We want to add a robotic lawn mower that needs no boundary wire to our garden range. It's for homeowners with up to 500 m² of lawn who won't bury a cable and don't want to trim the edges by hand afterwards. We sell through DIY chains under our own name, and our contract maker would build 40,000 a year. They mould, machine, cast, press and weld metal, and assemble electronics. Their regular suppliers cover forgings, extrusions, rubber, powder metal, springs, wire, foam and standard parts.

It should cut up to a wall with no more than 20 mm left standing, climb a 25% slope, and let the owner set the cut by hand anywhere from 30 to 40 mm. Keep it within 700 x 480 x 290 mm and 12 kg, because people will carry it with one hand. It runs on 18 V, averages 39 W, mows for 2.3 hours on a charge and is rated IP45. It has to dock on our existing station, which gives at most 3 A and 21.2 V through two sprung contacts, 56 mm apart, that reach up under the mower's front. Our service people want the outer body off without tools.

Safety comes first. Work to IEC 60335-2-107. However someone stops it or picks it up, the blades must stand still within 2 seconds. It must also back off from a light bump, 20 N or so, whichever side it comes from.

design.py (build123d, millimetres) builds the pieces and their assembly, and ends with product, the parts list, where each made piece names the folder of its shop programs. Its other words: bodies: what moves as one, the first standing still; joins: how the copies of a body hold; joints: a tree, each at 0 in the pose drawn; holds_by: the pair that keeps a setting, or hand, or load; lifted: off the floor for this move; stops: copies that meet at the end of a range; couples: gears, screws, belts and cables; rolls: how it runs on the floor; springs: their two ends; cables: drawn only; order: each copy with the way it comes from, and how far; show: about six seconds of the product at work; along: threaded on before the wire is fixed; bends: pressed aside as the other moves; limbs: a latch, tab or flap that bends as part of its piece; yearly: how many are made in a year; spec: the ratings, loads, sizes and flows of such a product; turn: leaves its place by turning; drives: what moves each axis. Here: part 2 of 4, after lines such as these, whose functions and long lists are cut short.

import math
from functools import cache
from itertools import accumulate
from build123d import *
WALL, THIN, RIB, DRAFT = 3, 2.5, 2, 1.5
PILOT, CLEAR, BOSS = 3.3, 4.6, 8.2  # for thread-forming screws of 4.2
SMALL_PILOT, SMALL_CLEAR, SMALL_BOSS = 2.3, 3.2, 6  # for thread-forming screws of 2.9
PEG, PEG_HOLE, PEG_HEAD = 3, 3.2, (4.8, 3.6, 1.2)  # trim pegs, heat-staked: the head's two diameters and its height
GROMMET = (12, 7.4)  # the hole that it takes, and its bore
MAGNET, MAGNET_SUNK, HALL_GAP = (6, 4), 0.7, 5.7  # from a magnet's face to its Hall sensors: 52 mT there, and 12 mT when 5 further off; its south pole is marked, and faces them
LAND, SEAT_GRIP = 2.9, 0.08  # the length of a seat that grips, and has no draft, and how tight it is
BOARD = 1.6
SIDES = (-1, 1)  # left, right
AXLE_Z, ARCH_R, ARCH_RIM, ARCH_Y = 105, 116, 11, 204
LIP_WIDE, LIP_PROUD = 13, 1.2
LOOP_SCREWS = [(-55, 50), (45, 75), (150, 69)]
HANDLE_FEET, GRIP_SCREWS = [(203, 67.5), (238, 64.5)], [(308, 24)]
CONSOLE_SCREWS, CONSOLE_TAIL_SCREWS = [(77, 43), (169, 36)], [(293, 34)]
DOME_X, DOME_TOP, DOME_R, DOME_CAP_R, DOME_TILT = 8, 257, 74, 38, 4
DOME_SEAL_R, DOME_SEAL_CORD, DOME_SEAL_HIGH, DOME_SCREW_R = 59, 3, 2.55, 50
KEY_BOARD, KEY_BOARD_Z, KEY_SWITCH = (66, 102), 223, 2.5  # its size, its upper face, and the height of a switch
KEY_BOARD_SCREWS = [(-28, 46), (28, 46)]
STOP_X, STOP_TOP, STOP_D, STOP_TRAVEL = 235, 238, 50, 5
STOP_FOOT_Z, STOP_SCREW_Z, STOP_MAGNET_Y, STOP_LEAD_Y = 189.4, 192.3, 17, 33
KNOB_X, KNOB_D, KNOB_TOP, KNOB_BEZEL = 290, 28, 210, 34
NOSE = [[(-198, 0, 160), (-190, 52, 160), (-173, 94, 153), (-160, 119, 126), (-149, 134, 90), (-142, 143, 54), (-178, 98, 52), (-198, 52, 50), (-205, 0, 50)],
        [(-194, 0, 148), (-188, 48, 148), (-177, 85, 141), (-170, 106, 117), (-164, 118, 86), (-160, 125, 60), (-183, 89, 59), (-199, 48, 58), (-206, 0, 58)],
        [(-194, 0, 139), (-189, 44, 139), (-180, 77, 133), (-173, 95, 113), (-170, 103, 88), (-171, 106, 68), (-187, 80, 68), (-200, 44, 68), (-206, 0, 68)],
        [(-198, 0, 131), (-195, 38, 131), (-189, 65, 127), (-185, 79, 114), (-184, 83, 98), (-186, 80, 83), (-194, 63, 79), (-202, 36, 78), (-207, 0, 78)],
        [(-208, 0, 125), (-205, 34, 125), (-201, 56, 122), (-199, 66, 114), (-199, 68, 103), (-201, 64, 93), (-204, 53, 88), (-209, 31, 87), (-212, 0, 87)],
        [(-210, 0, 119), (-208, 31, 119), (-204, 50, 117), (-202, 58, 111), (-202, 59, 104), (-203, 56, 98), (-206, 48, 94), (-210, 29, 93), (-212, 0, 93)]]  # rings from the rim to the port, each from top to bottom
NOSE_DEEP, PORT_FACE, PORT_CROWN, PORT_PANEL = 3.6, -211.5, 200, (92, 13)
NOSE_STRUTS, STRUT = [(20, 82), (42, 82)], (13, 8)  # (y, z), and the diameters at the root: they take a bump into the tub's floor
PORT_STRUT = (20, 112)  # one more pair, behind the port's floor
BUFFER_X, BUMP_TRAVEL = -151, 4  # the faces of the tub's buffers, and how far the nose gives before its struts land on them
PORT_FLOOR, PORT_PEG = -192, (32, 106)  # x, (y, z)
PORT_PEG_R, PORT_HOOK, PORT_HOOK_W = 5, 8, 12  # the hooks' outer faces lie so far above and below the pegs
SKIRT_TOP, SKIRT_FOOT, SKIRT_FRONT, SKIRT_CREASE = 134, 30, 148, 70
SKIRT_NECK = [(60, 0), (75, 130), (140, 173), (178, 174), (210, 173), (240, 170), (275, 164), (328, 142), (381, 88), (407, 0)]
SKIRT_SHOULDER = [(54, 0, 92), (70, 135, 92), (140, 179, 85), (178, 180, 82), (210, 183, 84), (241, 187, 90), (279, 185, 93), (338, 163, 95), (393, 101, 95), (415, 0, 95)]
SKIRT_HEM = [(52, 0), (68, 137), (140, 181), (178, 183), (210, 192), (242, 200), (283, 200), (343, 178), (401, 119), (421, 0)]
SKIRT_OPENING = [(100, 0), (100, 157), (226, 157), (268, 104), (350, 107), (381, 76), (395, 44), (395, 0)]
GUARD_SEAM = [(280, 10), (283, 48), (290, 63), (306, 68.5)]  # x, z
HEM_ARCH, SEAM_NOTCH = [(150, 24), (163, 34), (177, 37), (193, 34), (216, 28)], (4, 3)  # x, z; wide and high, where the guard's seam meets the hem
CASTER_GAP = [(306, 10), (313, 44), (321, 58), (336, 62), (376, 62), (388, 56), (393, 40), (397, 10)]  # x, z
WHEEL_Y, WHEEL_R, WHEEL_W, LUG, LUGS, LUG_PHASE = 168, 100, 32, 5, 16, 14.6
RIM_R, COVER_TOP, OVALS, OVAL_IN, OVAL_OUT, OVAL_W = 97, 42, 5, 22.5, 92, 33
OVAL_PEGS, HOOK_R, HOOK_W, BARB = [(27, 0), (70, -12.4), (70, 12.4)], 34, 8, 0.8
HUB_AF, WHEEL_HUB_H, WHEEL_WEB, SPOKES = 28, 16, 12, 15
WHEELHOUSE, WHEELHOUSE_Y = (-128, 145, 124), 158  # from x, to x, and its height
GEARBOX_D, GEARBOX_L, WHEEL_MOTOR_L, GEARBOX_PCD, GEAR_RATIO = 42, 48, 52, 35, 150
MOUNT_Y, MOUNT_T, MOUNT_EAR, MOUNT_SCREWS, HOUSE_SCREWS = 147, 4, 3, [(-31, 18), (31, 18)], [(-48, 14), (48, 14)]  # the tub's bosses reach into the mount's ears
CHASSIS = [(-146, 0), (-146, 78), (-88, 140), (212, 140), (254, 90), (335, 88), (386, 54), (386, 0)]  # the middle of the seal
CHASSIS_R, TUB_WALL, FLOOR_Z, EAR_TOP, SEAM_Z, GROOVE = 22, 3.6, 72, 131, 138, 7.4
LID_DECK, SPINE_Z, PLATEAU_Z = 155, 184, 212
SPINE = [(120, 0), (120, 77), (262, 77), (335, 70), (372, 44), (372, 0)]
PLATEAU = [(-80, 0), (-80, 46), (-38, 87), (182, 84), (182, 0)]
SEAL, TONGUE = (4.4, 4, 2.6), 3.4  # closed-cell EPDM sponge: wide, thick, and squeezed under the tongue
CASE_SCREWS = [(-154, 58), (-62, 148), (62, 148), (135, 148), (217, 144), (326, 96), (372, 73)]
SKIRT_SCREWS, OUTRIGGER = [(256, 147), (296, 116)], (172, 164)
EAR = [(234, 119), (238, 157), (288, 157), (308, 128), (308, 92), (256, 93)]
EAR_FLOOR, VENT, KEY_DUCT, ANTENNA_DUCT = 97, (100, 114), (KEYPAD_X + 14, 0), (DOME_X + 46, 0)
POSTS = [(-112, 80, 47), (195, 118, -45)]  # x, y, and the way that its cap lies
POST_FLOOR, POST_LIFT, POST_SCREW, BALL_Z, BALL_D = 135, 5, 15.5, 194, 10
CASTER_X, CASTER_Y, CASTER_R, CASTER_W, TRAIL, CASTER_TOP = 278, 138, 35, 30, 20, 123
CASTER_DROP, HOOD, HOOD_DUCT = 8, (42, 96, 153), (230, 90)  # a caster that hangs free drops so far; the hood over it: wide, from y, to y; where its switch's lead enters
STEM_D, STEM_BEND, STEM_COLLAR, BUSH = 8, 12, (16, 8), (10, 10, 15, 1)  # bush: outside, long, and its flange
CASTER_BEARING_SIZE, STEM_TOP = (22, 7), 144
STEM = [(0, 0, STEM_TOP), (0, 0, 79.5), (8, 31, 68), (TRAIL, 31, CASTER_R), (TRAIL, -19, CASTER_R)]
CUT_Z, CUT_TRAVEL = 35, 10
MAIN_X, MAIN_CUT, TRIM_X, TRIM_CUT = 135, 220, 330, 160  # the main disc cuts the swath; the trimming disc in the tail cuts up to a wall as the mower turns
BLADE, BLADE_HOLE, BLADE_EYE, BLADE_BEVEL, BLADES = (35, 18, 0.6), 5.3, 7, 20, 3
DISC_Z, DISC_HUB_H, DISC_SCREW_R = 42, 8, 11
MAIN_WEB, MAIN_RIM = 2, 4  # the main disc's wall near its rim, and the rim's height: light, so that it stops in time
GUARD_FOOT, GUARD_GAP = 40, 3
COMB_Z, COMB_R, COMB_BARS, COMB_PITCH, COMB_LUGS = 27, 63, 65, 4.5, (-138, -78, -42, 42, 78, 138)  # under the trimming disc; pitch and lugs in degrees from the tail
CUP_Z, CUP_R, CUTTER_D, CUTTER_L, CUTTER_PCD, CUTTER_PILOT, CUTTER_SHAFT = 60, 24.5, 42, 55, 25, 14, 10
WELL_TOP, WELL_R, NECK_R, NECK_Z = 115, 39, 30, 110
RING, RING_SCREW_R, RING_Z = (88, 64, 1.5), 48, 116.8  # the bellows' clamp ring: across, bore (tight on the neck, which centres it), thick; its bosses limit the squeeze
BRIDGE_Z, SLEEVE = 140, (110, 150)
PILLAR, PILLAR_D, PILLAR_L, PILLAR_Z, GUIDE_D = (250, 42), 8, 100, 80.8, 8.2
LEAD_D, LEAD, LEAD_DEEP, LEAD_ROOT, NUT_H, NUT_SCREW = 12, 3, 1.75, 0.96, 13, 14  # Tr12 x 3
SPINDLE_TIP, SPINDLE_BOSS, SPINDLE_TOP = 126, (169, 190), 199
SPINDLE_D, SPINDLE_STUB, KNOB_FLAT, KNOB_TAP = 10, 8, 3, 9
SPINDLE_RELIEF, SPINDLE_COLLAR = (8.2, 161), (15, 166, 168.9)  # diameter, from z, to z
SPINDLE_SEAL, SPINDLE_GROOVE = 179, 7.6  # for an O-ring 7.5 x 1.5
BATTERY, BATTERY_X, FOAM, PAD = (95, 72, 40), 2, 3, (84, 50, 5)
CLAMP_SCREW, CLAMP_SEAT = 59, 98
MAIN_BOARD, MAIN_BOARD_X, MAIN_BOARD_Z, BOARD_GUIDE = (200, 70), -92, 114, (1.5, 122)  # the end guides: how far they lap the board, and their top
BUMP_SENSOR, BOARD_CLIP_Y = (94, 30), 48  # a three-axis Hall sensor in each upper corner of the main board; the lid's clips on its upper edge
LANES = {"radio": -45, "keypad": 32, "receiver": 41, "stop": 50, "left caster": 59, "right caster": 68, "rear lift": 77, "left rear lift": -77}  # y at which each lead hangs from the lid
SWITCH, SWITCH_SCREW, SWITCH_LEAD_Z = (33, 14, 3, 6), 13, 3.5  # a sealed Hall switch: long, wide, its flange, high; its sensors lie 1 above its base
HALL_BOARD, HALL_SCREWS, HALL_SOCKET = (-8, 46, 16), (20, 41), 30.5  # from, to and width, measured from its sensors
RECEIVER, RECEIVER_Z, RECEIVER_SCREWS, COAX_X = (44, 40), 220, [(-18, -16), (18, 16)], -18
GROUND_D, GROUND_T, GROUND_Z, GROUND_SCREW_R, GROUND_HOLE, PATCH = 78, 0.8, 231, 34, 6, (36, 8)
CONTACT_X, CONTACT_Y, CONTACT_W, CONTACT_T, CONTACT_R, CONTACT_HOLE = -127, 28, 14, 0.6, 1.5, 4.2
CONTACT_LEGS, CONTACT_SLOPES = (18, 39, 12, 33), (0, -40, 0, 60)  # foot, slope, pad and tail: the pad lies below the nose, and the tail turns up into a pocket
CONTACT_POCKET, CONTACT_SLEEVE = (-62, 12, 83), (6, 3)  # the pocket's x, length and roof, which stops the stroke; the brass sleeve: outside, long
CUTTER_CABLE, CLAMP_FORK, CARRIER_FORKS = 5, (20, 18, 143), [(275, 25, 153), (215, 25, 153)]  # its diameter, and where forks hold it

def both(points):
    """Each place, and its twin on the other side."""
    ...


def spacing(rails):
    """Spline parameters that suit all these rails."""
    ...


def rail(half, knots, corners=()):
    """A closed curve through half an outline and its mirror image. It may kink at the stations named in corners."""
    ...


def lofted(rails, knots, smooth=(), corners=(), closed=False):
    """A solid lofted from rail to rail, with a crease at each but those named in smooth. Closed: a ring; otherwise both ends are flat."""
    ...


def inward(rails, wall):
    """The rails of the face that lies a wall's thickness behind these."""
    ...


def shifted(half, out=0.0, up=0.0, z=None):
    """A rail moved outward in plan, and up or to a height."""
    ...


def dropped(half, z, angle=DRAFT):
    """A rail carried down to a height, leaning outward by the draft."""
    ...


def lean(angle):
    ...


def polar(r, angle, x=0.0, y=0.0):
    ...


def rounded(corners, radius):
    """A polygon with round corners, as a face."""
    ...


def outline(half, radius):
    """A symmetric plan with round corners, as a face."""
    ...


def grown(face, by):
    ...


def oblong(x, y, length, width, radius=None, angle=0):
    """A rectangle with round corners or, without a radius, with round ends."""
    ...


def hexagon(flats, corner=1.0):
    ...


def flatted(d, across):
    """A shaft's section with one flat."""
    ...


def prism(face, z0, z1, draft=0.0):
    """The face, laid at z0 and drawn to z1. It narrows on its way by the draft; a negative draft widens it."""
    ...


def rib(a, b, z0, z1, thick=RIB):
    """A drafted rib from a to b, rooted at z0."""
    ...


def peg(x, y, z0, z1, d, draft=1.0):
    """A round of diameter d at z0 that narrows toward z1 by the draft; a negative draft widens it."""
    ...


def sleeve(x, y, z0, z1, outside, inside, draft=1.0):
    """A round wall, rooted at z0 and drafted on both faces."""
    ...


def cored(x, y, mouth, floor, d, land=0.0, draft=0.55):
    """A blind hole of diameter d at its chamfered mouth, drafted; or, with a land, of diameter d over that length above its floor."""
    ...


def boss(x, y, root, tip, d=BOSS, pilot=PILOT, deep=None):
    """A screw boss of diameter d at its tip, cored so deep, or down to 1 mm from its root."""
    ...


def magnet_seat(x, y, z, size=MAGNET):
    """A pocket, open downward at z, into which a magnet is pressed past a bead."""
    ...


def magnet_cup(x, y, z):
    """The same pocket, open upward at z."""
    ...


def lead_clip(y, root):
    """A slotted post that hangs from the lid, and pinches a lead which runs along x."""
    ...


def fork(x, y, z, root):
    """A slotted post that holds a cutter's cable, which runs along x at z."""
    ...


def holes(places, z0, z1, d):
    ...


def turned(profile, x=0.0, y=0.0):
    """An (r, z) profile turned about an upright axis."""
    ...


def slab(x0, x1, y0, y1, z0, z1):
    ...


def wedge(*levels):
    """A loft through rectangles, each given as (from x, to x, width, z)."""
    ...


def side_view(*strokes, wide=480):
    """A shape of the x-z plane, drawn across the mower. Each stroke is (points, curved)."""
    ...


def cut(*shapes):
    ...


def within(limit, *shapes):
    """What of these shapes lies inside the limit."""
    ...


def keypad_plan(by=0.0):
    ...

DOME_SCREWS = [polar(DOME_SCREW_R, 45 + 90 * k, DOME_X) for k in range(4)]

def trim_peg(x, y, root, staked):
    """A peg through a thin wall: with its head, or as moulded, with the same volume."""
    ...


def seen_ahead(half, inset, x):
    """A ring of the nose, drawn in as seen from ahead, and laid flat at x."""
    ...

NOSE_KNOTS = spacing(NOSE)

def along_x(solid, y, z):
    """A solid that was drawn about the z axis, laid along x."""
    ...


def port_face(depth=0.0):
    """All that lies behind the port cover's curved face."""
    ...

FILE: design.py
def make_port_cover():
    r, catch, out, wide = PORT_PEG_R - 0.15, PORT_FLOOR + 0.7 * NOSE_DEEP + 0.05, PORT_HOOK, PORT_HOOK_W
    plug = turned([(r - 1.6, PORT_FACE), (r + 1.2, PORT_FACE), (r + 0.9, PORT_FLOOR), (r, PORT_FLOOR), (r - 0.3, PORT_FLOOR + 4.5), (r - 1.3, PORT_FLOOR + 4.5)])
    hook = wedge((out - 1.8, out, wide + 0.6, PORT_FACE), (out - 1.55, out, wide + 0.1, catch), (out - 1.54, out + BARB, wide + 0.08, catch + 0.04), (out - 1.45, out - 0.5, wide, catch + 3))
    with BuildPart() as cover:
        add(Solid.extrude(Face(rail(seen_ahead(NOSE[-1], 1, -220), NOSE_KNOTS, (5,))), (26, 0, 0)))
        add(port_face(), mode=Mode.INTERSECT)
        cut(port_face(THIN), along_x(prism(oblong(0, 0, *PORT_PANEL, angle=90), PORT_FACE - 1, PORT_FLOOR, 3), 0, PORT_PEG[1]).cut(port_face(0.7)))  # its back, and the sunk panel
        add(within(port_face(1.2), *[along_x(plug, y, PORT_PEG[1]) for y in (-PORT_PEG[0], PORT_PEG[0])]))  # hollow pegs stand in the port's floor
        add(within(port_face(1.2), *[along_x(hook.rotate(Axis.Z, a), 0, PORT_PEG[1]) for a in (0, 180)]))  # two hooks, which are pinched from behind the nose to let go
    return cover.part


@cache
def skirt_skin(depth=0.0):
    """All that lies inside the skirt's face, or inside one that is so much deeper."""
    rails = [shifted(SKIRT_NECK, z=SKIRT_TOP), shifted(SKIRT_NECK, 2.5, z=112), SKIRT_SHOULDER, shifted(SKIRT_HEM, z=SKIRT_CREASE)]
    knots = spacing(rails)
    if depth:
        rails = [shifted(rails[0], -depth, -depth), *inward(rails, depth)[1:3], shifted(rails[3], -depth, -depth / 4)]
    return lofted([*rails, dropped(rails[-1], SKIRT_FOOT - depth)], knots, smooth=(2,))


def caster_gaps(up=0.0):
    return side_view((CASTER_GAP, True), ([CASTER_GAP[-1], CASTER_GAP[0]], False)).moved(Pos(0, 0, up))


def hem_cuts(up=0.0):
    """The arch in the hem behind each wheel, and the notch at the guard's seam."""
    x, (wide, high) = GUARD_SEAM[0][0], SEAM_NOTCH
    notch = wedge((x - wide / 2 - 0.5, x + wide / 2 + 0.5, 480, SKIRT_FOOT - 5), (x - wide / 2, x + wide / 2, 480, SKIRT_FOOT + LIP_PROUD + high))
    return [shape.moved(Pos(0, 0, up)) for shape in (side_view((HEM_ARCH, True), ([HEM_ARCH[-1], HEM_ARCH[0]], False)), notch)]


def skirt_front(depth=0.0):
    return Plane((SKIRT_FRONT + depth, 0, SKIRT_FOOT), z_dir=(1, 0, -lean(DRAFT)))


def skirt_gate():
    """The way for the chassis through the skirt's front wall."""
    return prism(oblong(SKIRT_FRONT, 0, 24, 2 * SKIRT_OPENING[1][1] + 0.4, 1), EAR_TOP, 0, -1)


def make_skirt():
    guard = side_view((GUARD_SEAM, True), ([GUARD_SEAM[-1], (440, GUARD_SEAM[-1][1]), (440, GUARD_SEAM[0][1]), GUARD_SEAM[0]], False))
    with BuildPart() as skirt:
        add(skirt_skin())
        add(within(guard, skirt_skin(-LIP_PROUD)))  # the tail guard is moulded in one with the skirt, and stands proud along its seam
        cut(skirt_skin(WALL).split(skirt_front(WALL)))
        cut(caster_gaps(), slab(0, 450, -250, 250, 0, SKIRT_FOOT + LIP_PROUD))
        cut(*hem_cuts(), *holes(both([(CASTER_X, CASTER_Y)]), EAR_TOP - 1, SKIRT_TOP + 1, 22))  # the casters' stems pass its flange
        split(bisect_by=skirt_front())
        cut(skirt_gate(), prism(outline(SKIRT_OPENING, 12), EAR_TOP - 1, SKIRT_TOP + 1), *holes(both([OUTRIGGER, *SKIRT_SCREWS]), EAR_TOP - 1, SKIRT_TOP + 1, CLEAR))
    return skirt.part


# ================================================================ chassis
@cache
def chassis_plan(by=0.0):
    """The chassis's plan, so far outside the middle of the seal."""
    return grown(outline(CHASSIS, CHASSIS_R), by)


def on_axle(solid, side):
    """A solid that was drawn about the z axis, laid on the drive axle and pointing outward."""
    return solid.moved(axle(side, 0))


def axle(side, y):
    """A place on the drive axle, with z outward and x upward; side -1 is the mower's left."""
    return Location(Plane((0, side * y, AXLE_Z), x_dir=(0, 0, 1), z_dir=(0, side, 0)))


def motor_hole(side):
    """The bore that passes the gearbox, with 0.4 of play at its inner end and a lead-in; the mount's ears locate the unit."""
    r = GEARBOX_D / 2 + 0.22
    return on_axle(turned([(0, 130), (r - 0.06, 130), (r + 0.1, MOUNT_Y - 0.5), (r + 0.5, MOUNT_Y), (r + 0.52, MOUNT_Y + 1), (0, MOUNT_Y + 1)]), side)


def ear_plan(side):
    return rounded([(x, side * y) for x, y in EAR[::-side]], 9)


FLOOR = FLOOR_Z + TUB_WALL  # its upper face
CONTACT_Z = FLOOR_Z + CONTACT_T
EAR_DRAINS = both([polar(r, angle, CASTER_X, CASTER_Y) for angle, r in ((178, 26), (235, 30), (285, 34))])
CUTTERS = (MAIN_X, TRIM_X)
CUTTER_AXES = [(x, 0) for x in CUTTERS]
MOUNT_HOLES, HOUSE_HOLES = ([(z, x) for x, z in both(screws)] for screws in (MOUNT_SCREWS, HOUSE_SCREWS))  # in the axle's own plane
RING_HOLES = [polar(RING_SCREW_R, 45 + 90 * k) for k in range(4)]
RING_SCREWS = [(x + u, v) for x in CUTTERS for u, v in RING_HOLES]
BOARD_MID, BOARD_FOOT = MAIN_BOARD_X + BOARD / 2, MAIN_BOARD_Z - MAIN_BOARD[1] / 2


def board_slot(y, wide, stop, tip, flare):
    """A slot for the main board's edge, from stop to a mouth that flares so much to each side."""
    way, half = math.copysign(1, tip - stop), BOARD / 2 + 0.1
    throat = tip - 1.5 * flare * way
    loose = half + abs(throat - stop) * lean(0.55)
    return wedge(*[(BOARD_MID - h, BOARD_MID + h, wide + abs(z - stop) * 2 * lean(0.55), z) for h, z in ((half, stop), (loose, throat), (loose + flare, tip))]).moved(Pos(0, y, 0))


def board_clip(y, root, tip, stop, flare):
    """A slotted post that takes the main board's edge down to stop."""
    return prism(oblong(BOARD_MID, y, 5.4 + 2 * flare, 3.2, 0.8), root, tip, 0.6).cut(board_slot(y, 12, stop, tip, flare))


def board_guide(side):
    """A tall channel for one end of the main board, which holds it upright until the lid's clips take it."""
    (lap, top), end = BOARD_GUIDE, MAIN_BOARD[0] / 2
    return prism(oblong(BOARD_MID, side * (end + 2.7 - lap), 8.4, 5.4, 0.8), FLOOR - 1, top, 0.55).cut(board_slot(side * (end - 3.9), 8, BOARD_FOOT, top, 0.8))

def contact_pocket(y):
    return oblong(CONTACT_POCKET[0], y, CONTACT_POCKET[1], CONTACT_W + 2, 1)


def seal_groove():
    return prism(chassis_plan(2.6), SEAM_Z, SEAM_Z - GROOVE, 1).cut(prism(chassis_plan(-2.6), SEAM_Z, SEAM_Z - GROOVE, -1))


def make_tub():
    with BuildPart() as tub:
        add(prism(chassis_plan(-2.6), EAR_TOP, FLOOR_Z, DRAFT))
        fillet(tub.faces().sort_by(Axis.Z)[0].edges(), 5)
        add(prism(chassis_plan(5), EAR_TOP, SEAM_Z, DRAFT))  # seal channel
        add(Solid.make_loft([chassis_plan(5).outer_wire().moved(Pos(0, 0, EAR_TOP)), chassis_plan(4.8).outer_wire().moved(Pos(0, 0, EAR_TOP - 1.9)), chassis_plan(-3).outer_wire().moved(Pos(0, 0, EAR_TOP - 2.6))], ruled=True))
        for side in (-1, 1):  # seat of each gearmotor, bosses of its mount and wheelhouse, and buffers for the nose's struts
            add([on_axle(part, side) for part in [peg(0, 0, MOUNT_Y, 135, GEARBOX_D + 8.8, -0.6), *[boss(u, v, 135, MOUNT_Y + MOUNT_EAR) for u, v in MOUNT_HOLES], *[boss(u, v, 135, MOUNT_Y) for u, v in HOUSE_HOLES]]])
            add([along_x(sleeve(0, 0, CHASSIS[0][0] + 5.5, BUFFER_X, *STRUT), side * y, z) for y, z in [*NOSE_STRUTS, PORT_STRUT]])
        room = prism(chassis_plan(-2.6 - TUB_WALL), SEAM_Z, FLOOR, DRAFT)
        cut(room.fillet(2, room.faces().sort_by(Axis.Z)[0].edges()), motor_hole(-1), motor_hole(1))
        cut(seal_groove(), *[prism(oblong(0, side * 132, 44, 6, 2.5), SEAM_Z, AXLE_Z + 5, DRAFT) for side in SIDES])  # the wall is relieved over each gearmotor
        # wells for the bellows, each with a sealing ridge and bosses for its clamp ring
        add([*[turned([(0, FLOOR - 1), (WELL_R + 4.4, FLOOR - 1), (WELL_R + 3.4, WELL_TOP - 1), (WELL_R + 2.2, WELL_TOP - 1), (WELL_R + 1.8, WELL_TOP), (0, WELL_TOP)], x) for x in CUTTERS],
             *[boss(x, y, FLOOR - 1, RING_Z, SMALL_BOSS, SMALL_PILOT, 10) for x, y in RING_SCREWS], *[rib(polar(WELL_R + 2, 45 + 90 * k, x), polar(RING_SCREW_R - 1.6, 45 + 90 * k, x), FLOOR - 1, WELL_TOP - 2, THIN) for x in CUTTERS for k in range(4)]])
        cut(*[turned([(0, FLOOR_Z), (WELL_R + 1, FLOOR_Z), (WELL_R, WELL_TOP), (0, WELL_TOP)], x) for x in CUTTERS], *[peg(x, y, FLOOR_Z, RING_Z - 12.5, 4, 0.55) for x, y in RING_SCREWS])
        # caster ears outside the seal, each with a ribbed boss for two flanged bushes
        for side in (-1, 1):
            y = side * CASTER_Y
            add([prism(ear_plan(side), EAR_TOP, EAR_FLOOR, DRAFT), *[rib((x, side * 85), (x, side * 95), EAR_TOP - 1.5, EAR_FLOOR, THIN) for x in (274, 296)], rib((238, side * 103), (247, side * 110.5), EAR_TOP - 1.5, EAR_FLOOR, THIN)])
            cut(prism(grown(ear_plan(side), -WALL), EAR_TOP, EAR_FLOOR + WALL, DRAFT))
            add([peg(CASTER_X, y, CASTER_TOP, EAR_FLOOR + 2, BUSH[0] + 6, -0.8), *[rib(polar(7, side * a, CASTER_X, y), polar(r, side * a, CASTER_X, y), EAR_FLOOR + 2, CASTER_TOP - 6) for a, r in ((200, 38), (270, 43), (350, 26))]])
            cut(*[cored(CASTER_X, y, mouth, mouth + way * BUSH[1], BUSH[0] - SEAT_GRIP, LAND) for mouth, way in ((EAR_FLOOR, 1), (CASTER_TOP, -1))], peg(CASTER_X, y, EAR_FLOOR + BUSH[1], CASTER_TOP - BUSH[1], STEM_D + 1, -1))
            # outrigger for the skirt's front end
            x, y = OUTRIGGER[0], side * OUTRIGGER[1]
            add([prism(oblong(x, y - side * 8.5, 27, 11, 5, 90), EAR_TOP, EAR_TOP - WALL, DRAFT), rib((x, side * 136), (x, y - side * 3), EAR_TOP - 1.5, EAR_TOP - 10, THIN), peg(x, y, EAR_TOP - 11, EAR_TOP - 1, BOSS, -1)])
        add([boss(x, y, EAR_FLOOR + 2, EAR_TOP, deep=12) for x, y in both(SKIRT_SCREWS)])
        cut(*[peg(x, y, EAR_FLOOR, EAR_TOP - 14.5, 5) for x, y in both(SKIRT_SCREWS)])  # cored from below
        cut(*holes(EAR_DRAINS, EAR_FLOOR, EAR_FLOOR + WALL, 4))
        add([turned([(0, EAR_TOP - 4), (5.2, EAR_TOP - 4), (5.4, EAR_TOP), (5.2, SEAM_Z), (0, SEAM_Z)], x, y) for x, y in both(CASE_SCREWS)])
        # on the floor: pillar sockets, battery cradle and clamp bosses, slots for the main board, stiffening ribs
        cradle = oblong(BATTERY_X, 0, BATTERY[0] + 0.8, BATTERY[1] + 0.8, 4)
        add([*[boss(x, y, FLOOR - 1, SLEEVE[0] - CUT_TRAVEL, PILLAR_D + 5.4, PILLAR_D - 1.5).cut(cored(x, y, SLEEVE[0] - CUT_TRAVEL, PILLAR_Z, PILLAR_D - SEAT_GRIP, LAND)) for x, y in both([PILLAR])],
             *[boss(BATTERY_X + way * CLAMP_SCREW, 0, FLOOR - 1, CLAMP_SEAT) for way in (-1, 1)],
             prism(grown(cradle, 2.4), FLOOR - 1, FLOOR + 14, 1).cut(prism(cradle, FLOOR - 1, FLOOR + 14, -1)),
             *[board_clip(y, FLOOR - 1, BOARD_FOOT + 5, BOARD_FOOT, 1) for y in (-40, 40)], *map(board_guide, SIDES),
             *[prism(grown(contact_pocket(y), THIN), FLOOR - 1, CONTACT_POCKET[2] + THIN, DRAFT) for y in (-CONTACT_Y, CONTACT_Y)],
             *[rib((-70, y), (225, y), FLOOR - 1, FLOOR + 6) for y in (-62, 62)], *[rib((x, -134), (x, 134), FLOOR - 1, FLOOR + 8) for x in (76, 196)],
             *[rib((x, side * 121), (x, side * 135), FLOOR - 1, FLOOR + 44, 2.6) for x in (-66, -42, 42, 64, 106, 136, 166) for side in SIDES],
             *[rib((CHASSIS[0][0] + 5.8, y), (CHASSIS[0][0] + 15, y), FLOOR - 1, EAR_TOP - 4, 2.6) for y in (-42, -20, 20, 42)]])
        cut(*holes(both(CASE_SCREWS), EAR_TOP - 4, SEAM_Z, PILOT), *holes(both([OUTRIGGER]), EAR_TOP - 11, EAR_TOP, PILOT), *holes(both([(CONTACT_X, CONTACT_Y)]), FLOOR_Z, FLOOR, CONTACT_SLEEVE[0] + 0.1))
        for x, y in both([(CONTACT_X, CONTACT_Y)]):  # a pocket keeps each contact from turning, over a groove for an O-ring 9 x 1.5; a deep one hides its tail
            cut(prism(oblong(x, y, CONTACT_LEGS[0] + 1, CONTACT_W + 0.4, 0.5), FLOOR_Z, CONTACT_Z), sleeve(x, y, CONTACT_Z, CONTACT_Z + 1.15, 12.6, 8.4, 2), prism(contact_pocket(y), FLOOR_Z, CONTACT_POCKET[2], DRAFT))
    return tub.part


def make_seal():
    with BuildPart() as seal:
        add(prism(chassis_plan(SEAL[0] / 2), SEAM_Z - GROOVE, SEAM_Z - GROOVE + SEAL[1]))
        cut(prism(chassis_plan(-SEAL[0] / 2), SEAM_Z - GROOVE, SEAM_Z))
    return seal.part


def post_screws():
    return [polar(POST_SCREW, math.copysign(1, y) * angle + turn, x, y) for x, y, angle in both(POSTS) for turn in (0, 180)]


# a Hall board under each post: x, y, the way that the board points, its upper face, the roof that it hangs from
HALL_PLACES = [(x, y, way, POST_FLOOR + MAGNET_SUNK - HALL_GAP, LID_DECK) for (x, y, _), way in zip(both(POSTS), (90, -90, 180, 180))]
HOOD_SCREWS = both([(CASTER_X + way * SWITCH_SCREW, CASTER_Y) for way in SIDES])
LEAD_DUCTS = [*[(x, y, LID_DECK) for x, y in both([HOOD_DUCT])], (STOP_X, STOP_LEAD_Y, SPINE_Z)]  # of the two casters' switches, and of the stop button's
HALL_BOSSES = [(*polar(r, angle, x, y), z, roof) for x, y, angle, z, roof in HALL_PLACES for r in HALL_SCREWS]
GROUND_SCREWS = [polar(GROUND_SCREW_R, 45 + 90 * k, DOME_X) for k in range(4)]


def make_lid():
    levels = [(chassis_plan(-3), LID_DECK, 10), (outline(SPINE, 14), SPINE_Z, 18), (outline(PLATEAU, 14), PLATEAU_Z, 18)]
    with BuildPart() as lid:
        add(prism(chassis_plan(5), SEAM_Z, SEAM_Z + WALL, DRAFT))
        add([peg(x, y, SEAM_Z, SEAM_Z + WALL, 12) for x, y in both(CASE_SCREWS)])
        for plan, top, _ in levels:
            block = prism(plan, top, SEAM_Z + 1 if top == LID_DECK else LID_DECK - 1, -DRAFT)
            add(block.fillet(4, block.faces().sort_by(Axis.Z)[-1].edges()))
        for plan, top, _ in levels:
            block = prism(grown(plan, -WALL), top - WALL, SEAM_Z - 1 if top == LID_DECK else LID_DECK - WALL - 1, -DRAFT)
            cut(block.fillet(1, block.faces().sort_by(Axis.Z)[-1].edges()))
        add(prism(chassis_plan(TONGUE / 2), SEAM_Z, SEAM_Z - GROOVE + SEAL[2], 2).cut(prism(chassis_plan(-TONGUE / 2), SEAM_Z, SEAM_Z - GROOVE + SEAL[2], -2)))  # tongue on the seal
        # hanging inside: wells of the shell posts, sockets of the pillars, clips of the main board and the leads, bosses of the Hall boards
        add([*[peg(x, y, POST_FLOOR - THIN, LID_DECK - 1, 23.6, -1) for x, y, _ in both(POSTS)],
             *[peg(x, y, LID_DECK - 10, LID_DECK - 1, SMALL_BOSS + 1.8, -1) for x, y in post_screws()],
             *[peg(x, y, SLEEVE[1] + CUT_TRAVEL, SPINE_Z - WALL + 1, PILLAR_D + 5.4, -0.6).cut(cored(x, y, SLEEVE[1] + CUT_TRAVEL, SPINE_Z - WALL, PILLAR_D + 0.06, LAND)) for x, y in both([PILLAR])],
             *[board_clip(y, LID_DECK - WALL + 1, BOARD_FOOT + MAIN_BOARD[1] - 7, BOARD_FOOT + MAIN_BOARD[1] + 0.2, 2.5) for y in (-BOARD_CLIP_Y, BOARD_CLIP_Y)], *[lead_clip(y, PLATEAU_Z - WALL + 1) for y in LANES.values()],
             *[peg(x, y, z, roof - WALL + 1, SMALL_BOSS + 1, -0.6) for x, y, z, roof in HALL_BOSSES],
             turned([(0, SPINDLE_BOSS[0]), (7.5, SPINDLE_BOSS[0]), (7.8, SPINE_Z - 1.5), (7.6, SPINDLE_BOSS[1]), (0, SPINDLE_BOSS[1])], KNOB_X)])
        # a hood over each caster's stem, outside the seal: it seats the spring, and carries the switch
        for side in SIDES:
            wide, inner, outer = HOOD
            plan = oblong(CASTER_X, side * (inner + outer) / 2, wide, outer - inner, 10)
            add([prism(plan, SEAM_Z, LID_DECK, DRAFT), prism(oblong(CASTER_X, side * (inner + 2), wide - 8, 13, 2), SEAM_Z, SEAM_Z + WALL, DRAFT), rib((CASTER_X, side * 85), (CASTER_X, side * (inner + 2)), SEAM_Z + 1, LID_DECK - 3, 2.6)])
            cut(prism(grown(plan, -WALL), SEAM_Z, LID_DECK - WALL, DRAFT))
            add(sleeve(CASTER_X, side * CASTER_Y, LID_DECK - WALL + 1, LID_DECK - WALL - 3, 22, 18))
        add([peg(x, y, LID_DECK - 1, LID_DECK - 9.5, SMALL_BOSS + 0.6) for x, y in HOOD_SCREWS])
        cut(*[cored(x, y, LID_DECK, LID_DECK - 7.5, SMALL_PILOT) for x, y in HOOD_SCREWS], *[peg(x, y, z - WALL, z, GROMMET[0], 0) for x, y, z in LEAD_DUCTS])
        # ribs under the plateau, and gussets beside it
        add([*[rib((x, -85), (x, 85), PLATEAU_Z - WALL + 1, PLATEAU_Z - 18) for x in (-8, 22, 98, 122)], *[rib((-79, y), (181, y), PLATEAU_Z - WALL + 1, PLATEAU_Z - 16) for y in (-20, 20)],
             *[rib((x, side * 85), (x, side * 128), LID_DECK - 1, LID_DECK + 12) for x in (-20, 15, 50, 82, 120, 155) for side in SIDES]])
        # ribs under the spine take the spindle's thrust and the pull of the handle's feet
        add([rib(a, b, SPINE_Z - WALL + 1, SPINDLE_BOSS[0] + 0.5, 2.2) for a, b in [*[((KNOB_X + dx, -y), (KNOB_X + dx, y)) for dx, y in ((-18, 74.5), (-6, 73.4), (12, 71.7))], ((KNOB_X - 18, 0), (KNOB_X + 12, 0)),
             *[((x + way * 8, math.copysign(52, y)), (x + way * 8, math.copysign(SPINE[1][1] - 1.5, y))) for x, y in both(HANDLE_FEET) for way in SIDES]]])
        # under the keypad: the inner wall backs its board, the outer one presses a seal against it
        add([prism(keypad_plan(by + 1), PLATEAU_Z - 1, top, 0.6).cut(prism(keypad_plan(by - 1), PLATEAU_Z - 1, top, -0.6)) for by, top in ((-3.2, KEY_BOARD_Z - BOARD), (1, KEY_BOARD_Z - BOARD - 0.7 * FOAM))])
        # under the dome: the O-ring's channel, and bosses of receiver and ground plane
        add([*[sleeve(DOME_X, 0, PLATEAU_Z - 1, PLATEAU_Z + 4, 2 * r + 2, 2 * r - 2) for r in (DOME_SEAL_R - 2.9, DOME_SEAL_R + 2.9)],
             *[boss(DOME_X + x, y, PLATEAU_Z - 1, RECEIVER_Z, SMALL_BOSS, SMALL_PILOT) for x, y in RECEIVER_SCREWS],
             *[boss(x, y, PLATEAU_Z - 1, GROUND_Z, SMALL_BOSS, SMALL_PILOT) for x, y in GROUND_SCREWS]])
        cut(*[cored(x, y, z, z + 7.2, SMALL_PILOT) for x, y, z, _ in HALL_BOSSES], *[peg(x, y, roof, z + 9.5, 4) for x, y, z, roof in HALL_BOSSES])  # blind; the long bosses are also cored from above
        cut(*[peg(x, y, POST_FLOOR, LID_DECK + 1, 18.8, -1) for x, y, _ in both(POSTS)], *holes(post_screws(), LID_DECK - 9, LID_DECK, SMALL_PILOT),
            *holes(both(CASE_SCREWS), SEAM_Z, SEAM_Z + WALL, CLEAR), peg(*VENT, LID_DECK - WALL, LID_DECK, 12, 0),
            *holes(both(LOOP_SCREWS + CONSOLE_SCREWS) + DOME_SCREWS, PLATEAU_Z - WALL, PLATEAU_Z, CLEAR), *holes([KEY_DUCT, ANTENNA_DUCT], PLATEAU_Z - WALL, PLATEAU_Z, GROMMET[0]),
            *holes(both(HANDLE_FEET + CONSOLE_TAIL_SCREWS), SPINE_Z - WALL, SPINE_Z, CLEAR),
            turned([(0, SPINDLE_BOSS[0]), (5.7, SPINDLE_BOSS[0]), (5.05, SPINDLE_BOSS[0] + 1.2), (5.05, SPINDLE_BOSS[1]), (0, SPINDLE_BOSS[1])], KNOB_X))
    return lid.part


BATTERY_Z = FLOOR + FOAM - 0.8
CLAMP_Z = BATTERY_Z + BATTERY[2] + FOAM - 0.8


def make_battery_clamp():
    with BuildPart() as clamp:
        add(prism(oblong(0, 0, 2 * CLAMP_SCREW + 22, 56, 14), CLAMP_Z, CLAMP_Z + 9, DRAFT))
        cut(prism(oblong(0, 0, 2 * CLAMP_SCREW + 17, 51, 11.5), CLAMP_Z + THIN, CLAMP_Z + 9, -DRAFT))
        add([*[peg(way * CLAMP_SCREW, 0, CLAMP_SEAT, CLAMP_Z + 1, 13.4, -1) for way in (-1, 1)], *[rib((x, -26), (x, 26), CLAMP_Z + 1, CLAMP_Z + 8) for x in (-42, 0, 42)]])
        add([fork(x - BATTERY_X, y, z, CLAMP_Z + 1) for x, y, z in both([CLAMP_FORK])])
        cut(*[peg(way * CLAMP_SCREW, 0, CLAMP_SEAT + WALL, CLAMP_Z + 9, 8.8, -1) for way in (-1, 1)], *holes([(-CLAMP_SCREW, 0), (CLAMP_SCREW, 0)], CLAMP_SEAT, CLAMP_Z, CLEAR))
        cut(*[prism(oblong(x, 0, 26, 16, 4), CLAMP_Z, CLAMP_Z + THIN) for x in (-21, 21)])
    return clamp.part


def make_battery_pad():
    with BuildPart() as pad:
        with BuildSketch():
            RectangleRounded(*PAD)
        extrude(amount=FOAM)
    return pad.part


def make_contact():
    """A bow whose tail turns up out of the grass, so that stalks slide off it both ways."""
    runs = [Vector(-length, 0).rotate(Axis.Z, -slope) for length, slope in zip(CONTACT_LEGS, CONTACT_SLOPES)]
    with BuildPart() as contact:
        with BuildSketch(Plane.XZ):
            with BuildLine() as middle:
                FilletPolyline(*accumulate(runs, initial=Vector(CONTACT_LEGS[0] / 2, -CONTACT_T / 2)), radius=CONTACT_R + CONTACT_T / 2)
            trace(middle.wire(), CONTACT_T)
        extrude(amount=CONTACT_W / 2, both=True)
        Hole(CONTACT_HOLE / 2, 5)
    return contact.part


def make_ground_plane():
    with BuildPart() as plate:
        with BuildSketch():
            Circle(GROUND_D / 2)
            with PolarLocations(GROUND_SCREW_R, 4, 45):
                Circle(SMALL_CLEAR / 2, mode=Mode.SUBTRACT)
            Circle(GROUND_HOLE / 2, mode=Mode.SUBTRACT)  # for the antenna's lead
        extrude(amount=GROUND_T)
    return plate.part


def bare_board(length, width, screws=(), middle=0.0):
    with BuildPart() as board:
        with BuildSketch():
            with Locations((middle, 0)):
                RectangleRounded(length, width, 2)
            for place in screws:
                with Locations(place):
                    Circle(SMALL_CLEAR / 2, mode=Mode.SUBTRACT)
        extrude(amount=BOARD)
    return board.part


def make_main_board():
    return bare_board(*MAIN_BOARD)


def make_keypad_board():
    return bare_board(*KEY_BOARD, both(KEY_BOARD_SCREWS))


def make_receiver_board():
    return bare_board(*RECEIVER, RECEIVER_SCREWS)


def make_hall_board():
    return bare_board(HALL_BOARD[1] - HALL_BOARD[0], HALL_BOARD[2], [(x, 0) for x in HALL_SCREWS], (HALL_BOARD[0] + HALL_BOARD[1]) / 2)


# ================================================================ drive wheels, drawn about z, which points outward
GEARBOX_HOLES = [polar(GEARBOX_PCD / 2, 45 + 90 * k) for k in range(4)]
MOUNT_BEARING, MOUNT_SEAL, MOUNT_NOSE = 4, 9.5, 16.5  # where the 6801 bearing and the 12 x 22 x 7 seal sit, and where the nose ends
MOUNT_SEATS, MOUNT_RING_R = (20.995, 22), GEARBOX_D / 2 + 2.5  # bored 21 K7 and 22 H8


def make_motor_mount():
    bearing, seal = (d / 2 for d in MOUNT_SEATS)
    with BuildPart() as mount:
        add(prism(oblong(0, 0, 56, 78, 9), 0, MOUNT_T, DRAFT))
        add(peg(0, 0, MOUNT_NOSE, 1, 25.5, -DRAFT))
        fillet(mount.edges(Select.NEW), 0.55)
        add([peg(u, v, 1, MOUNT_T + MOUNT_EAR, BOSS + 4.6, DRAFT) for u, v in MOUNT_HOLES])  # ears, which sit over the tub's bosses and take the torque
        cut(*[peg(u, v, MOUNT_EAR, 0, BOSS + 0.15, -DRAFT) for u, v in MOUNT_HOLES])
        cut(turned([(0, 0), (10.1, 0), (10.05, 2), (9.4, 2), (9.5, MOUNT_BEARING), (bearing, MOUNT_BEARING), (bearing, MOUNT_SEAL), (seal, MOUNT_SEAL), (seal, MOUNT_NOSE - 0.5), (seal + 0.4, MOUNT_NOSE), (0, MOUNT_NOSE)]))
        cut(sleeve(0, 0, 0, 1.5, 2 * MOUNT_RING_R + 2.8, 2 * MOUNT_RING_R - 2.8, 2))  # groove for an O-ring 45 x 2
        cut(*[peg(u, v, 0, MOUNT_T, 4.2, -DRAFT) for u, v in GEARBOX_HOLES], *[peg(u, v, MOUNT_EAR, MOUNT_T + MOUNT_EAR, CLEAR, -DRAFT) for u, v in MOUNT_HOLES])
    return mount.part


def hub_bore(shaft):
    return flatted(shaft + 0.06, shaft - 0.94)


def hub(height, shaft, screws=()):
    with BuildPart() as part:
        add(prism(hexagon(HUB_AF), 0, height))
        cut(prism(hub_bore(shaft), 0, height), *holes(screws, 0, height, 4))
    return part.part


def make_wheelhouse():
    start, end, high = WHEELHOUSE
    plan, back = oblong(0, (start + end) / 2, high, end - start, 30), WHEELHOUSE_Y - MOUNT_Y
    with BuildPart() as house:
        add(prism(plan, back + WALL + 3, back, DRAFT))
        add([peg(u, v, 0, back + 1, 14, -DRAFT) for u, v in HOUSE_HOLES])
        cut(prism(grown(plan, -WALL), back + WALL + 3, back + WALL, DRAFT), peg(0, 0, back, back + WALL, 28, 0))
        cut(*[peg(u, v, WALL, back + WALL, 8.8, -DRAFT) for u, v in HOUSE_HOLES], *holes(HOUSE_HOLES, 0, back, CLEAR))
    return house.part


def make_wheel_hub():
    return hub(WHEEL_HUB_H, 10)


OVAL_TURNS = [360 / OVALS * k for k in range(OVALS)]


def make_wheel():
    middle, inside = WHEEL_W / 2, RIM_R - WALL
    with BuildPart() as wheel:
        add(turned([(0, WHEEL_WEB), (inside - 0.3, WHEEL_WEB), (inside, 0), (RIM_R - 0.3, 0), (RIM_R, middle - 2), (RIM_R + 0.8, middle), (RIM_R, middle + 2), (RIM_R - 0.3, WHEEL_W), (inside, WHEEL_W),
                    (inside - 0.3, WHEEL_WEB + WALL), (0, WHEEL_WEB + WALL)]))  # the ridge keys the tyre
        add(prism(grown(hexagon(HUB_AF), 3.2), WHEEL_WEB + 1, WHEEL_WEB - WHEEL_HUB_H + 2, 1))
        add([rib(polar(HUB_AF / 2 + 1.5, 360 / SPOKES * (k + 0.5)), polar(inside + 1, 360 / SPOKES * (k + 0.5)), WHEEL_WEB + 1, 1, 2.2) for k in range(SPOKES)])
        cut(prism(grown(hexagon(HUB_AF), 0.08), WHEEL_WEB, WHEEL_WEB - WHEEL_HUB_H, -0.55), peg(0, 0, WHEEL_WEB, WHEEL_WEB + WALL, 8.6, 0))
        cut(*[slab(HOOK_R - 3.4, HOOK_R + 0.1, -HOOK_W / 2 - 0.3, HOOK_W / 2 + 0.3, WHEEL_WEB, WHEEL_WEB + WALL).rotate(Axis.Z, a) for a in OVAL_TURNS])  # eyes for the cover's hooks
    return wheel.part


def make_tyre():
    middle = WHEEL_W / 2
    lug = Face(Wire.make_polygon([(WHEEL_R - 1.5, -2.2), (WHEEL_R + LUG, -1.4), (WHEEL_R + LUG, 1.4), (WHEEL_R - 1.5, 2.2)]))
    with BuildPart() as tyre:
        add(turned([(RIM_R - 0.3, 0), (WHEEL_R - 0.4, 0), (WHEEL_R, middle), (WHEEL_R - 0.4, WHEEL_W), (RIM_R - 0.3, WHEEL_W), (RIM_R, middle + 2), (RIM_R + 0.8, middle), (RIM_R, middle - 2)]))
        add([prism(lug, middle, edge, 0.8).rotate(Axis.Z, 360 / LUGS * (k + row / 2) - LUG_PHASE) for row, edge in enumerate((WHEEL_W - 1, 1)) for k in range(LUGS)])
    return tyre.part


def oval_plan(by=0.0, inner=OVAL_IN, outer=OVAL_OUT, width=OVAL_W):
    return oblong((inner + outer) / 2, 0, outer - inner + 2 * by, width + 2 * by)


def hook_windows():
    """Over each barb, and hidden by an oval. Its floor is the barb's 60 degree face, which lets go when the cover is pulled."""
    catch, past = WHEEL_WEB - 0.1, HOOK_R + BARB + 0.6
    window = wedge((past - 0.4, past, HOOK_W + 0.05, catch - 0.58), (HOOK_R, past, HOOK_W + 0.08, catch), (HOOK_R - 0.4, HOOK_R + 3, HOOK_W + 1, COVER_TOP + 1))
    return [window.rotate(Axis.Z, a) for a in OVAL_TURNS]


def make_wheel_cover():
    brim, face, spigot, catch = WHEEL_W, COVER_TOP - 2, RIM_R - WALL - 0.3, WHEEL_WEB - 0.1
    hook = wedge((HOOK_R - 1.7, HOOK_R - 0.5, HOOK_W - 0.1, catch - 3.4), (HOOK_R - 1.8, HOOK_R + BARB, HOOK_W, catch - 0.8), (HOOK_R - 2.9, HOOK_R + BARB - 0.4, HOOK_W + 0.7, COVER_TOP - 1.5))
    with BuildPart() as cover:
        add(turned([(0, brim - 4), (spigot - 0.3, brim - 4), (spigot, brim), (RIM_R - 0.4, brim), (RIM_R - 0.6, brim + 2.2), (85, face - 0.6), (0, face + 0.4)]))
        add([prism(oval_plan(1.2), COVER_TOP, brim + 1, -9).rotate(Axis.Z, a) for a in OVAL_TURNS])  # plinths of the ovals
        cut(turned([(0, brim - 4), (spigot - 2.1, brim - 4), (spigot - 2.3, brim + 1.4), (84.4, face - 0.6 - THIN), (0, face + 0.4 - THIN)]))
        cut(*[prism(oval_plan(-1.3, outer=OVAL_OUT - 0.8), COVER_TOP - THIN, brim, -9).rotate(Axis.Z, a) for a in OVAL_TURNS])
        add([hook.rotate(Axis.Z, a) for a in OVAL_TURNS])
        cut(*hook_windows(), *[hole.rotate(Axis.Z, a) for hole in holes(OVAL_PEGS, COVER_TOP - THIN, COVER_TOP, PEG_HOLE) for a in OVAL_TURNS])
    return cover.part


def make_oval(staked=True):
    top = COVER_TOP + THIN
    with BuildPart() as oval:
        add(prism(oval_plan(), COVER_TOP, top, 5))
        fillet(oval.faces().sort_by(Axis.Z)[-1].edges(), 0.8)
        dish = [oval_plan(0, inner, OVAL_OUT - end, width).moved(Pos(0, 0, z)) for inner, end, width, z in ((39.5, 5.5, 19, COVER_TOP), (39, 5.3, 19.4, COVER_TOP + 1.2), (32, 4.4, 22, top))]
        cut(Solid.make_loft([f.outer_wire() for f in dish], ruled=True))
        add([trim_peg(x, y, COVER_TOP, staked) for x, y in OVAL_PEGS])
    return oval.part


# ================================================================ casters
def make_caster_stem():
    with BuildPart() as stem:
        with BuildLine() as path:
            FilletPolyline(*STEM, radius=STEM_BEND)
        with BuildSketch(Plane.XY.offset(STEM[0][2])):
            Circle(STEM_D / 2)
        sweep(path=path.wire())
    return stem.part

def make_caster_wheel():
    edge, (seat, deep) = CASTER_W / 2, CASTER_BEARING_SIZE
    with BuildPart() as wheel:
        with BuildSketch(Plane.XZ):
            with BuildLine():
                tread = Polyline((9.6, 0), (CASTER_R, 0), (CASTER_R - 0.4, edge - 5))
                shoulder = RadiusArc(tread @ 1, (CASTER_R - 3.2, edge), -6)
                Polyline(shoulder @ 1, (CASTER_R - 4, edge), (CASTER_R - 4.2, 1.5), (13.8, 1.5), (13.5, edge), (9.8, edge), tread @ 0)
            make_face()
            mirror(about=Plane.XZ)
        revolve(axis=Axis.Z)
        cut(*[cored(0, 0, way * edge, way * (edge - deep), seat + 0.08, draft=0.7) for way in SIDES])  # seats of two 608 bearings, 0.09 tight at their floors
    return wheel.part


STEM_STOP = CASTER_TOP + BUSH[3] + CASTER_DROP  # the retainer, which lands on the upper bush
STEM_CAP_TOP, STEM_SPRING_Z = LID_DECK + 1 + MAGNET_SUNK - HALL_GAP, POST_FLOOR


def make_stem_cap():
    """Pressed on the stem's end: the spring bears on its flange, and its magnet lies under the switch while the caster carries load."""
    with BuildPart() as cap:
        add(turned([(0, STEM_STOP + 1), (8.7, STEM_STOP + 1), (8.6, STEM_SPRING_Z), (6.3, STEM_SPRING_Z), (6.1, STEM_TOP), (5.1, STEM_TOP + 2), (5, STEM_CAP_TOP), (0, STEM_CAP_TOP)]))
        cut(cored(0, 0, STEM_STOP + 1, STEM_TOP, STEM_D - SEAT_GRIP, LAND), magnet_cup(0, 0, STEM_CAP_TOP))
    return cap.part


# ================================================================ cutting unit
CUTTER_HOLES = [polar(CUTTER_PCD / 2, 120 * k) for k in range(3)]
DISC_HOLES = [polar(DISC_SCREW_R, 120 * k) for k in range(3)]
NUT_SCREWS = both([(KNOB_X, NUT_SCREW)])
COLLAR_Z = CUP_Z + CUT_TRAVEL + 1  # where each bellows grips its cup
GUARD_Z, LABYRINTH_R, BELLOWS_WALL, CUTTER_RING_R = CUP_Z - WALL, CUP_R + 5, 2.2, CUTTER_D / 2 - 2


def make_carrier():
    tip = CUP_R + 7
    plan = outline([(MAIN_X - tip, 0), (MAIN_X - tip, tip), (205, tip), (PILLAR[0] - 16, PILLAR[1] + 13), (PILLAR[0] + 16, PILLAR[1] + 13), (300, tip), (TRIM_X + tip, tip), (TRIM_X + tip, 0)], 21)
    under = BRIDGE_Z - WALL
    with BuildPart() as carrier:
        add(prism(plan, under, SLEEVE[1] - 1, DRAFT))
        cut(prism(grown(plan, -WALL), BRIDGE_Z, SLEEVE[1], -DRAFT))
        add([*[turned([(0, CUP_Z), (CUP_R - 1, CUP_Z), (CUP_R, CUP_Z + 1), (CUP_R + 1.35, under + 1), (0, under + 1)], x) for x in CUTTERS],
             *[turned([(0, SLEEVE[0]), (6.6, SLEEVE[0]), (7, under + 1.5), (6.8, SLEEVE[1]), (0, SLEEVE[1])], x, y) for x, y in both([PILLAR])],
             *[peg(x, y, BRIDGE_Z - 9, under + 1, SMALL_BOSS, -1) for x, y in NUT_SCREWS],
             *[rib((x, -y), (x, y), BRIDGE_Z - 1, SLEEVE[1] - 2) for x, y in ((172, tip - 2), (202, tip - 1.5), (PILLAR[0], PILLAR[1] - 5))], *[fork(*place, BRIDGE_Z - 1) for place in CARRIER_FORKS]])
        cut(*[turned([(0, CUP_Z), (CUTTER_PILOT / 2 + 0.05, CUP_Z), (CUTTER_PILOT / 2 + 0.05, CUP_Z + WALL), (CUP_R - 2.9, CUP_Z + WALL), (CUP_R - 1.5, BRIDGE_Z), (0, BRIDGE_Z)], x) for x in CUTTERS],
            *holes([(x + u, v) for x in CUTTERS for u, v in CUTTER_HOLES], CUP_Z, CUP_Z + WALL, 4.3), *holes(NUT_SCREWS, BRIDGE_Z - 9, BRIDGE_Z, SMALL_PILOT), peg(KNOB_X, 0, under, BRIDGE_Z, LEAD_D + 2, 0),
            *[turned([(0, SLEEVE[0]), (GUIDE_D / 2 + 0.5, SLEEVE[0]), (GUIDE_D / 2, SLEEVE[0] + 0.6), (GUIDE_D / 2, SLEEVE[1]), (0, SLEEVE[1])], x, y) for x, y in both([PILLAR])])
        cut(*[sleeve(x, 0, CUP_Z + WALL, CUP_Z + WALL - 1.5, 2 * CUTTER_RING_R + 2.8, 2 * CUTTER_RING_R - 2.8, 2) for x in CUTTERS])  # grooves for O-rings 36 x 2
    return carrier.part


def bellows_bore(folds=3):
    low, high = COLLAR_Z + 7, NECK_Z
    step = (high - low) / (2 * folds)
    return [(CUP_R - 0.1, COLLAR_Z), (CUP_R - 0.1, low), *[(NECK_R + 4.5 if k % 2 else NECK_R - 2, low + k * step) for k in range(1, 2 * folds)], (NECK_R, high), (NECK_R, RING_Z + RING[2] + 0.7)]


def make_bellows():
    with BuildPart() as bellows:
        with BuildSketch(Plane.XZ) as section:
            Polygon(*[(r + BELLOWS_WALL, z) for r, z in bellows_bore()], *bellows_bore()[::-1], align=None)
            fillet(section.vertices().filter_by_position(Axis.Y, COLLAR_Z + 1, NECK_Z + 1), 1)
        revolve(axis=Axis.Z)
        add(sleeve(0, 0, WELL_TOP, WELL_TOP + BELLOWS_WALL, 2 * WELL_R + 7, 2 * NECK_R + 2, 0))  # flange, clamped on the well's ridge
    return bellows.part


def make_bellows_ring():
    across, bore, thick = RING
    with BuildPart() as ring:
        with BuildSketch():
            RectangleRounded(across, across, 12)
            Circle(bore / 2, mode=Mode.SUBTRACT)
            with Locations(*RING_HOLES):
                Circle(SMALL_CLEAR / 2, mode=Mode.SUBTRACT)
        extrude(amount=thick)
    return ring.part


COMB_WALL_R = TRIM_CUT / 2 + GUARD_GAP
COMB_SCREWS = [polar(COMB_WALL_R + 5.5, angle, TRIM_X) for angle in COMB_LUGS]


def make_guard():
    reach = [(x, width / 2 + GUARD_GAP) for x, width in zip(CUTTERS, (MAIN_CUT, TRIM_CUT))]
    with BuildPart() as guard:
        add([peg(x, 0, CUP_Z, GUARD_FOOT, 2 * (r + WALL) - 1, -DRAFT) for x, r in reach] + [prism(oblong(PILLAR[0], 0, 70, 96, 4), CUP_Z, GUARD_FOOT, -DRAFT)])
        add([peg(x, y, GUARD_FOOT + 10, GUARD_FOOT, SMALL_BOSS + 1, -DRAFT) for x, y in COMB_SCREWS])
        cut(*[cored(x, y, GUARD_FOOT, GUARD_FOOT + 8, SMALL_PILOT) for x, y in COMB_SCREWS])
        cut(*[peg(x, 0, GUARD_FOOT, GUARD_Z, 2 * r, DRAFT) for x, r in reach], prism(oblong(PILLAR[0], 0, 70, 91, 2), GUARD_FOOT, GUARD_Z, DRAFT))
        add([sleeve(x, 0, GUARD_Z + 1, DISC_Z + WALL + 2, 2 * LABYRINTH_R + 8, 2 * LABYRINTH_R + 3) for x in CUTTERS])  # outer collars of the labyrinths
        add([rib(polar(LABYRINTH_R + 2.6, 30 * k, x), polar(r + 0.8, 30 * k, x), GUARD_Z + 1, GUARD_Z - 7) for x, r in reach for k in range(12)])
        cut(*holes(CUTTER_AXES, GUARD_Z, CUP_Z, CUTTER_SHAFT + 2), *holes([(x + u, v) for x in CUTTERS for u, v in CUTTER_HOLES], GUARD_Z, CUP_Z, 4.3))
    return guard.part


def make_comb():
    """A skid plate under the trimming disc, hung by bars all round but toward the main disc. Their gaps, 4 at most, let grass in and keep a child's finger out."""
    r, floor, rim, half = COMB_WALL_R, COMB_Z + WALL, GUARD_FOOT - WALL, COMB_PITCH * (COMB_BARS - 1) / 2
    hoop = lambda *profile: Solid.revolve(Face(Wire.make_polygon([(u, 0, z) for u, z in profile])), 2 * half + 4, Axis.Z).moved(Pos(TRIM_X, 0, 0) * Rot(0, 0, -half - 2))
    side = turned([(COMB_R + 1, COMB_Z), (r + 1, COMB_Z), (r + 2.6, COMB_Z + 2), (r + 2.9, rim + 1), (r + 0.3, rim + 1), (r - 0.1, floor + 1.5), (r - 2, floor), (COMB_R + 1, floor)], TRIM_X)
    bar = within(side, rib((TRIM_X + COMB_R, 0), (TRIM_X + r + 4, 0), rim + 1, COMB_Z, WALL))[0]
    with BuildPart() as comb:
        add([hoop((r + 0.25, rim), (r + WALL, rim), (r + WALL, GUARD_FOOT), (r + 0.25, GUARD_FOOT)), peg(TRIM_X, 0, floor, COMB_Z, 2 * COMB_R + 4)])
        add([bar.rotate(Axis((TRIM_X, 0, 0), (0, 0, 1)), k * COMB_PITCH - half) for k in range(COMB_BARS)])
        add([peg(x, y, rim, GUARD_FOOT, 9, 0) for x, y in COMB_SCREWS])
        cut(*holes(COMB_SCREWS, rim, GUARD_FOOT, SMALL_CLEAR))
    return comb.part


def make_pillar():
    with BuildPart() as pillar:
        Cylinder(PILLAR_D / 2, PILLAR_L, align=(Align.CENTER, Align.CENTER, Align.MIN))
        chamfer(pillar.edges().filter_by(GeomType.CIRCLE), 0.4)
    return pillar.part


def helical(root, mouth, wide, z0, z1):
    """The turns of a right-handed groove with 30 degree flanks, so wide at its root."""
    open_by = abs(mouth - root) * lean(15)
    section = Face(Wire.make_polygon([(root, 0, -wide / 2), (mouth, 0, -wide / 2 - open_by), (mouth, 0, wide / 2 + open_by), (root, 0, wide / 2)]))
    turn = Solid.sweep(section, Wire([Edge.make_helix(LEAD, LEAD, root)]), is_frenet=True)
    return [turn.moved(Pos(0, 0, z0 + LEAD * k)) for k in range(math.ceil((z1 - z0) / LEAD))]


def make_spindle():
    (relief, relief_z), (collar, low, high), shoulder = SPINDLE_RELIEF, SPINDLE_COLLAR, SPINDLE_BOSS[1]
    steps = [(0, SPINDLE_TIP), (LEAD_D - 3.6, SPINDLE_TIP), (LEAD_D, SPINDLE_TIP + 1.8), (LEAD_D, relief_z), (relief, relief_z), (relief, low), (collar, low), (collar, high), (SPINDLE_D, high),
             (SPINDLE_D, shoulder - 0.5), (SPINDLE_D - 1, shoulder), (SPINDLE_STUB, shoulder), (SPINDLE_STUB, SPINDLE_TOP - 0.4), (SPINDLE_STUB - 0.8, SPINDLE_TOP), (0, SPINDLE_TOP)]
    with BuildPart() as spindle:
        add(turned([(d / 2, z) for d, z in steps]))
        for groove in helical(LEAD_D / 2 - LEAD_DEEP, LEAD_D / 2 + 0.3, LEAD_ROOT, SPINDLE_TIP - LEAD, relief_z + 0.5):
            cut(groove)
        cut(sleeve(0, 0, SPINDLE_SEAL - 1, SPINDLE_SEAL + 1, collar, SPINDLE_GROOVE, 0), slab(KNOB_FLAT, 6, -6, 6, shoulder + 0.1, SPINDLE_TOP))
        cut(turned([(r, SPINDLE_TOP - deep) for r, deep in ((0, 0), (2, 0), (2, KNOB_TAP), (1.65, KNOB_TAP), (1.65, KNOB_TAP + 3), (0, KNOB_TAP + 4))]))  # M4 for the knob
    return spindle.part


def pivot_radius(cut_width):
    return cut_width / 2 - BLADE[0] + BLADE_EYE


def disc(cut_width, web=WALL, rim_high=8):
    pivot, foot = pivot_radius(cut_width), CUT_Z + 1
    rim, low, top = pivot + 10, foot + 1, DISC_Z + WALL
    pivots = [polar(pivot, 360 / BLADES * k) for k in range(BLADES)]
    with BuildPart() as part:
        add(turned([(6.4, DISC_Z), (31, DISC_Z), (pivot - 9, low), (rim - 1, low), (rim, low + 1), (rim - 0.2, low + rim_high), (rim - 2.6, low + rim_high), (rim - 2.8, low + web), (pivot - 9, low + web), (31, top), (6.4, top)]))
        add([sleeve(0, 0, top - 1, GUARD_Z - 1.5, 2 * LABYRINTH_R, 2 * LABYRINTH_R - 5, 0.8), prism(grown(hexagon(HUB_AF), 2.6), top - 1, top + 7, 1)])  # labyrinth collar, socket of the hub
        add([turned([(0, foot), (4.6, foot), (5, low), (4.8, foot + 8), (0, foot + 8)], x, y) for x, y in pivots])
        cut(prism(grown(hexagon(HUB_AF), 0.1), top, top + 8, -0.6), *holes(DISC_HOLES, DISC_Z, top, 4.3), *holes(pivots, foot, foot + 8, 5), peg(0, 0, DISC_Z, top, 12.8, 0))
    return part.part


def make_main_disc():
    return disc(MAIN_CUT, MAIN_WEB, MAIN_RIM)


def make_trim_disc():
    return disc(TRIM_CUT)


def make_disc_hub():
    return hub(DISC_HUB_H, 8, DISC_HOLES)


def make_blade():
    length, width, thick = BLADE
    land = thick / lean(BLADE_BEVEL)
    with BuildPart() as blade:
        with BuildSketch(Plane.YZ.offset(-BLADE_EYE)):
            Polygon((-width / 2, 0), (width / 2, 0), (width / 2 - land, thick), (land - width / 2, thick), align=None)  # both long edges cut
        extrude(amount=length)
        add(prism(oblong(length / 2 - BLADE_EYE, 0, length, width, 1), 0, thick), mode=Mode.INTERSECT)
        Hole(BLADE_HOLE / 2, 2)
    return blade.part


# ================================================================ shell posts
PLUNGER_TOP, STUD_Z, SPIGOT_R = LID_DECK + 11, LID_DECK + 21, 5.2  # the collision spring is wound 6 onto a spigot of each, which is 0.4 over its bore


def make_plunger():
    seat = POST_FLOOR + MAGNET_SUNK + MAGNET[1]
    with BuildPart() as plunger:
        add(turned([(0, POST_FLOOR), (9, POST_FLOOR), (8.9, POST_FLOOR + WALL), (5.45, POST_FLOOR + WALL), (SPIGOT_R - 0.03, PLUNGER_TOP - 0.6), (4.5, PLUNGER_TOP), (0, PLUNGER_TOP)]))
        fillet([e for e in plunger.edges().filter_by(GeomType.CIRCLE) if round(e.radius, 2) == 5.45], 0.8)
        cut(magnet_seat(0, 0, POST_FLOOR), peg(0, 0, seat, PLUNGER_TOP - THIN, 5.2, 0.6))
    return plunger.part
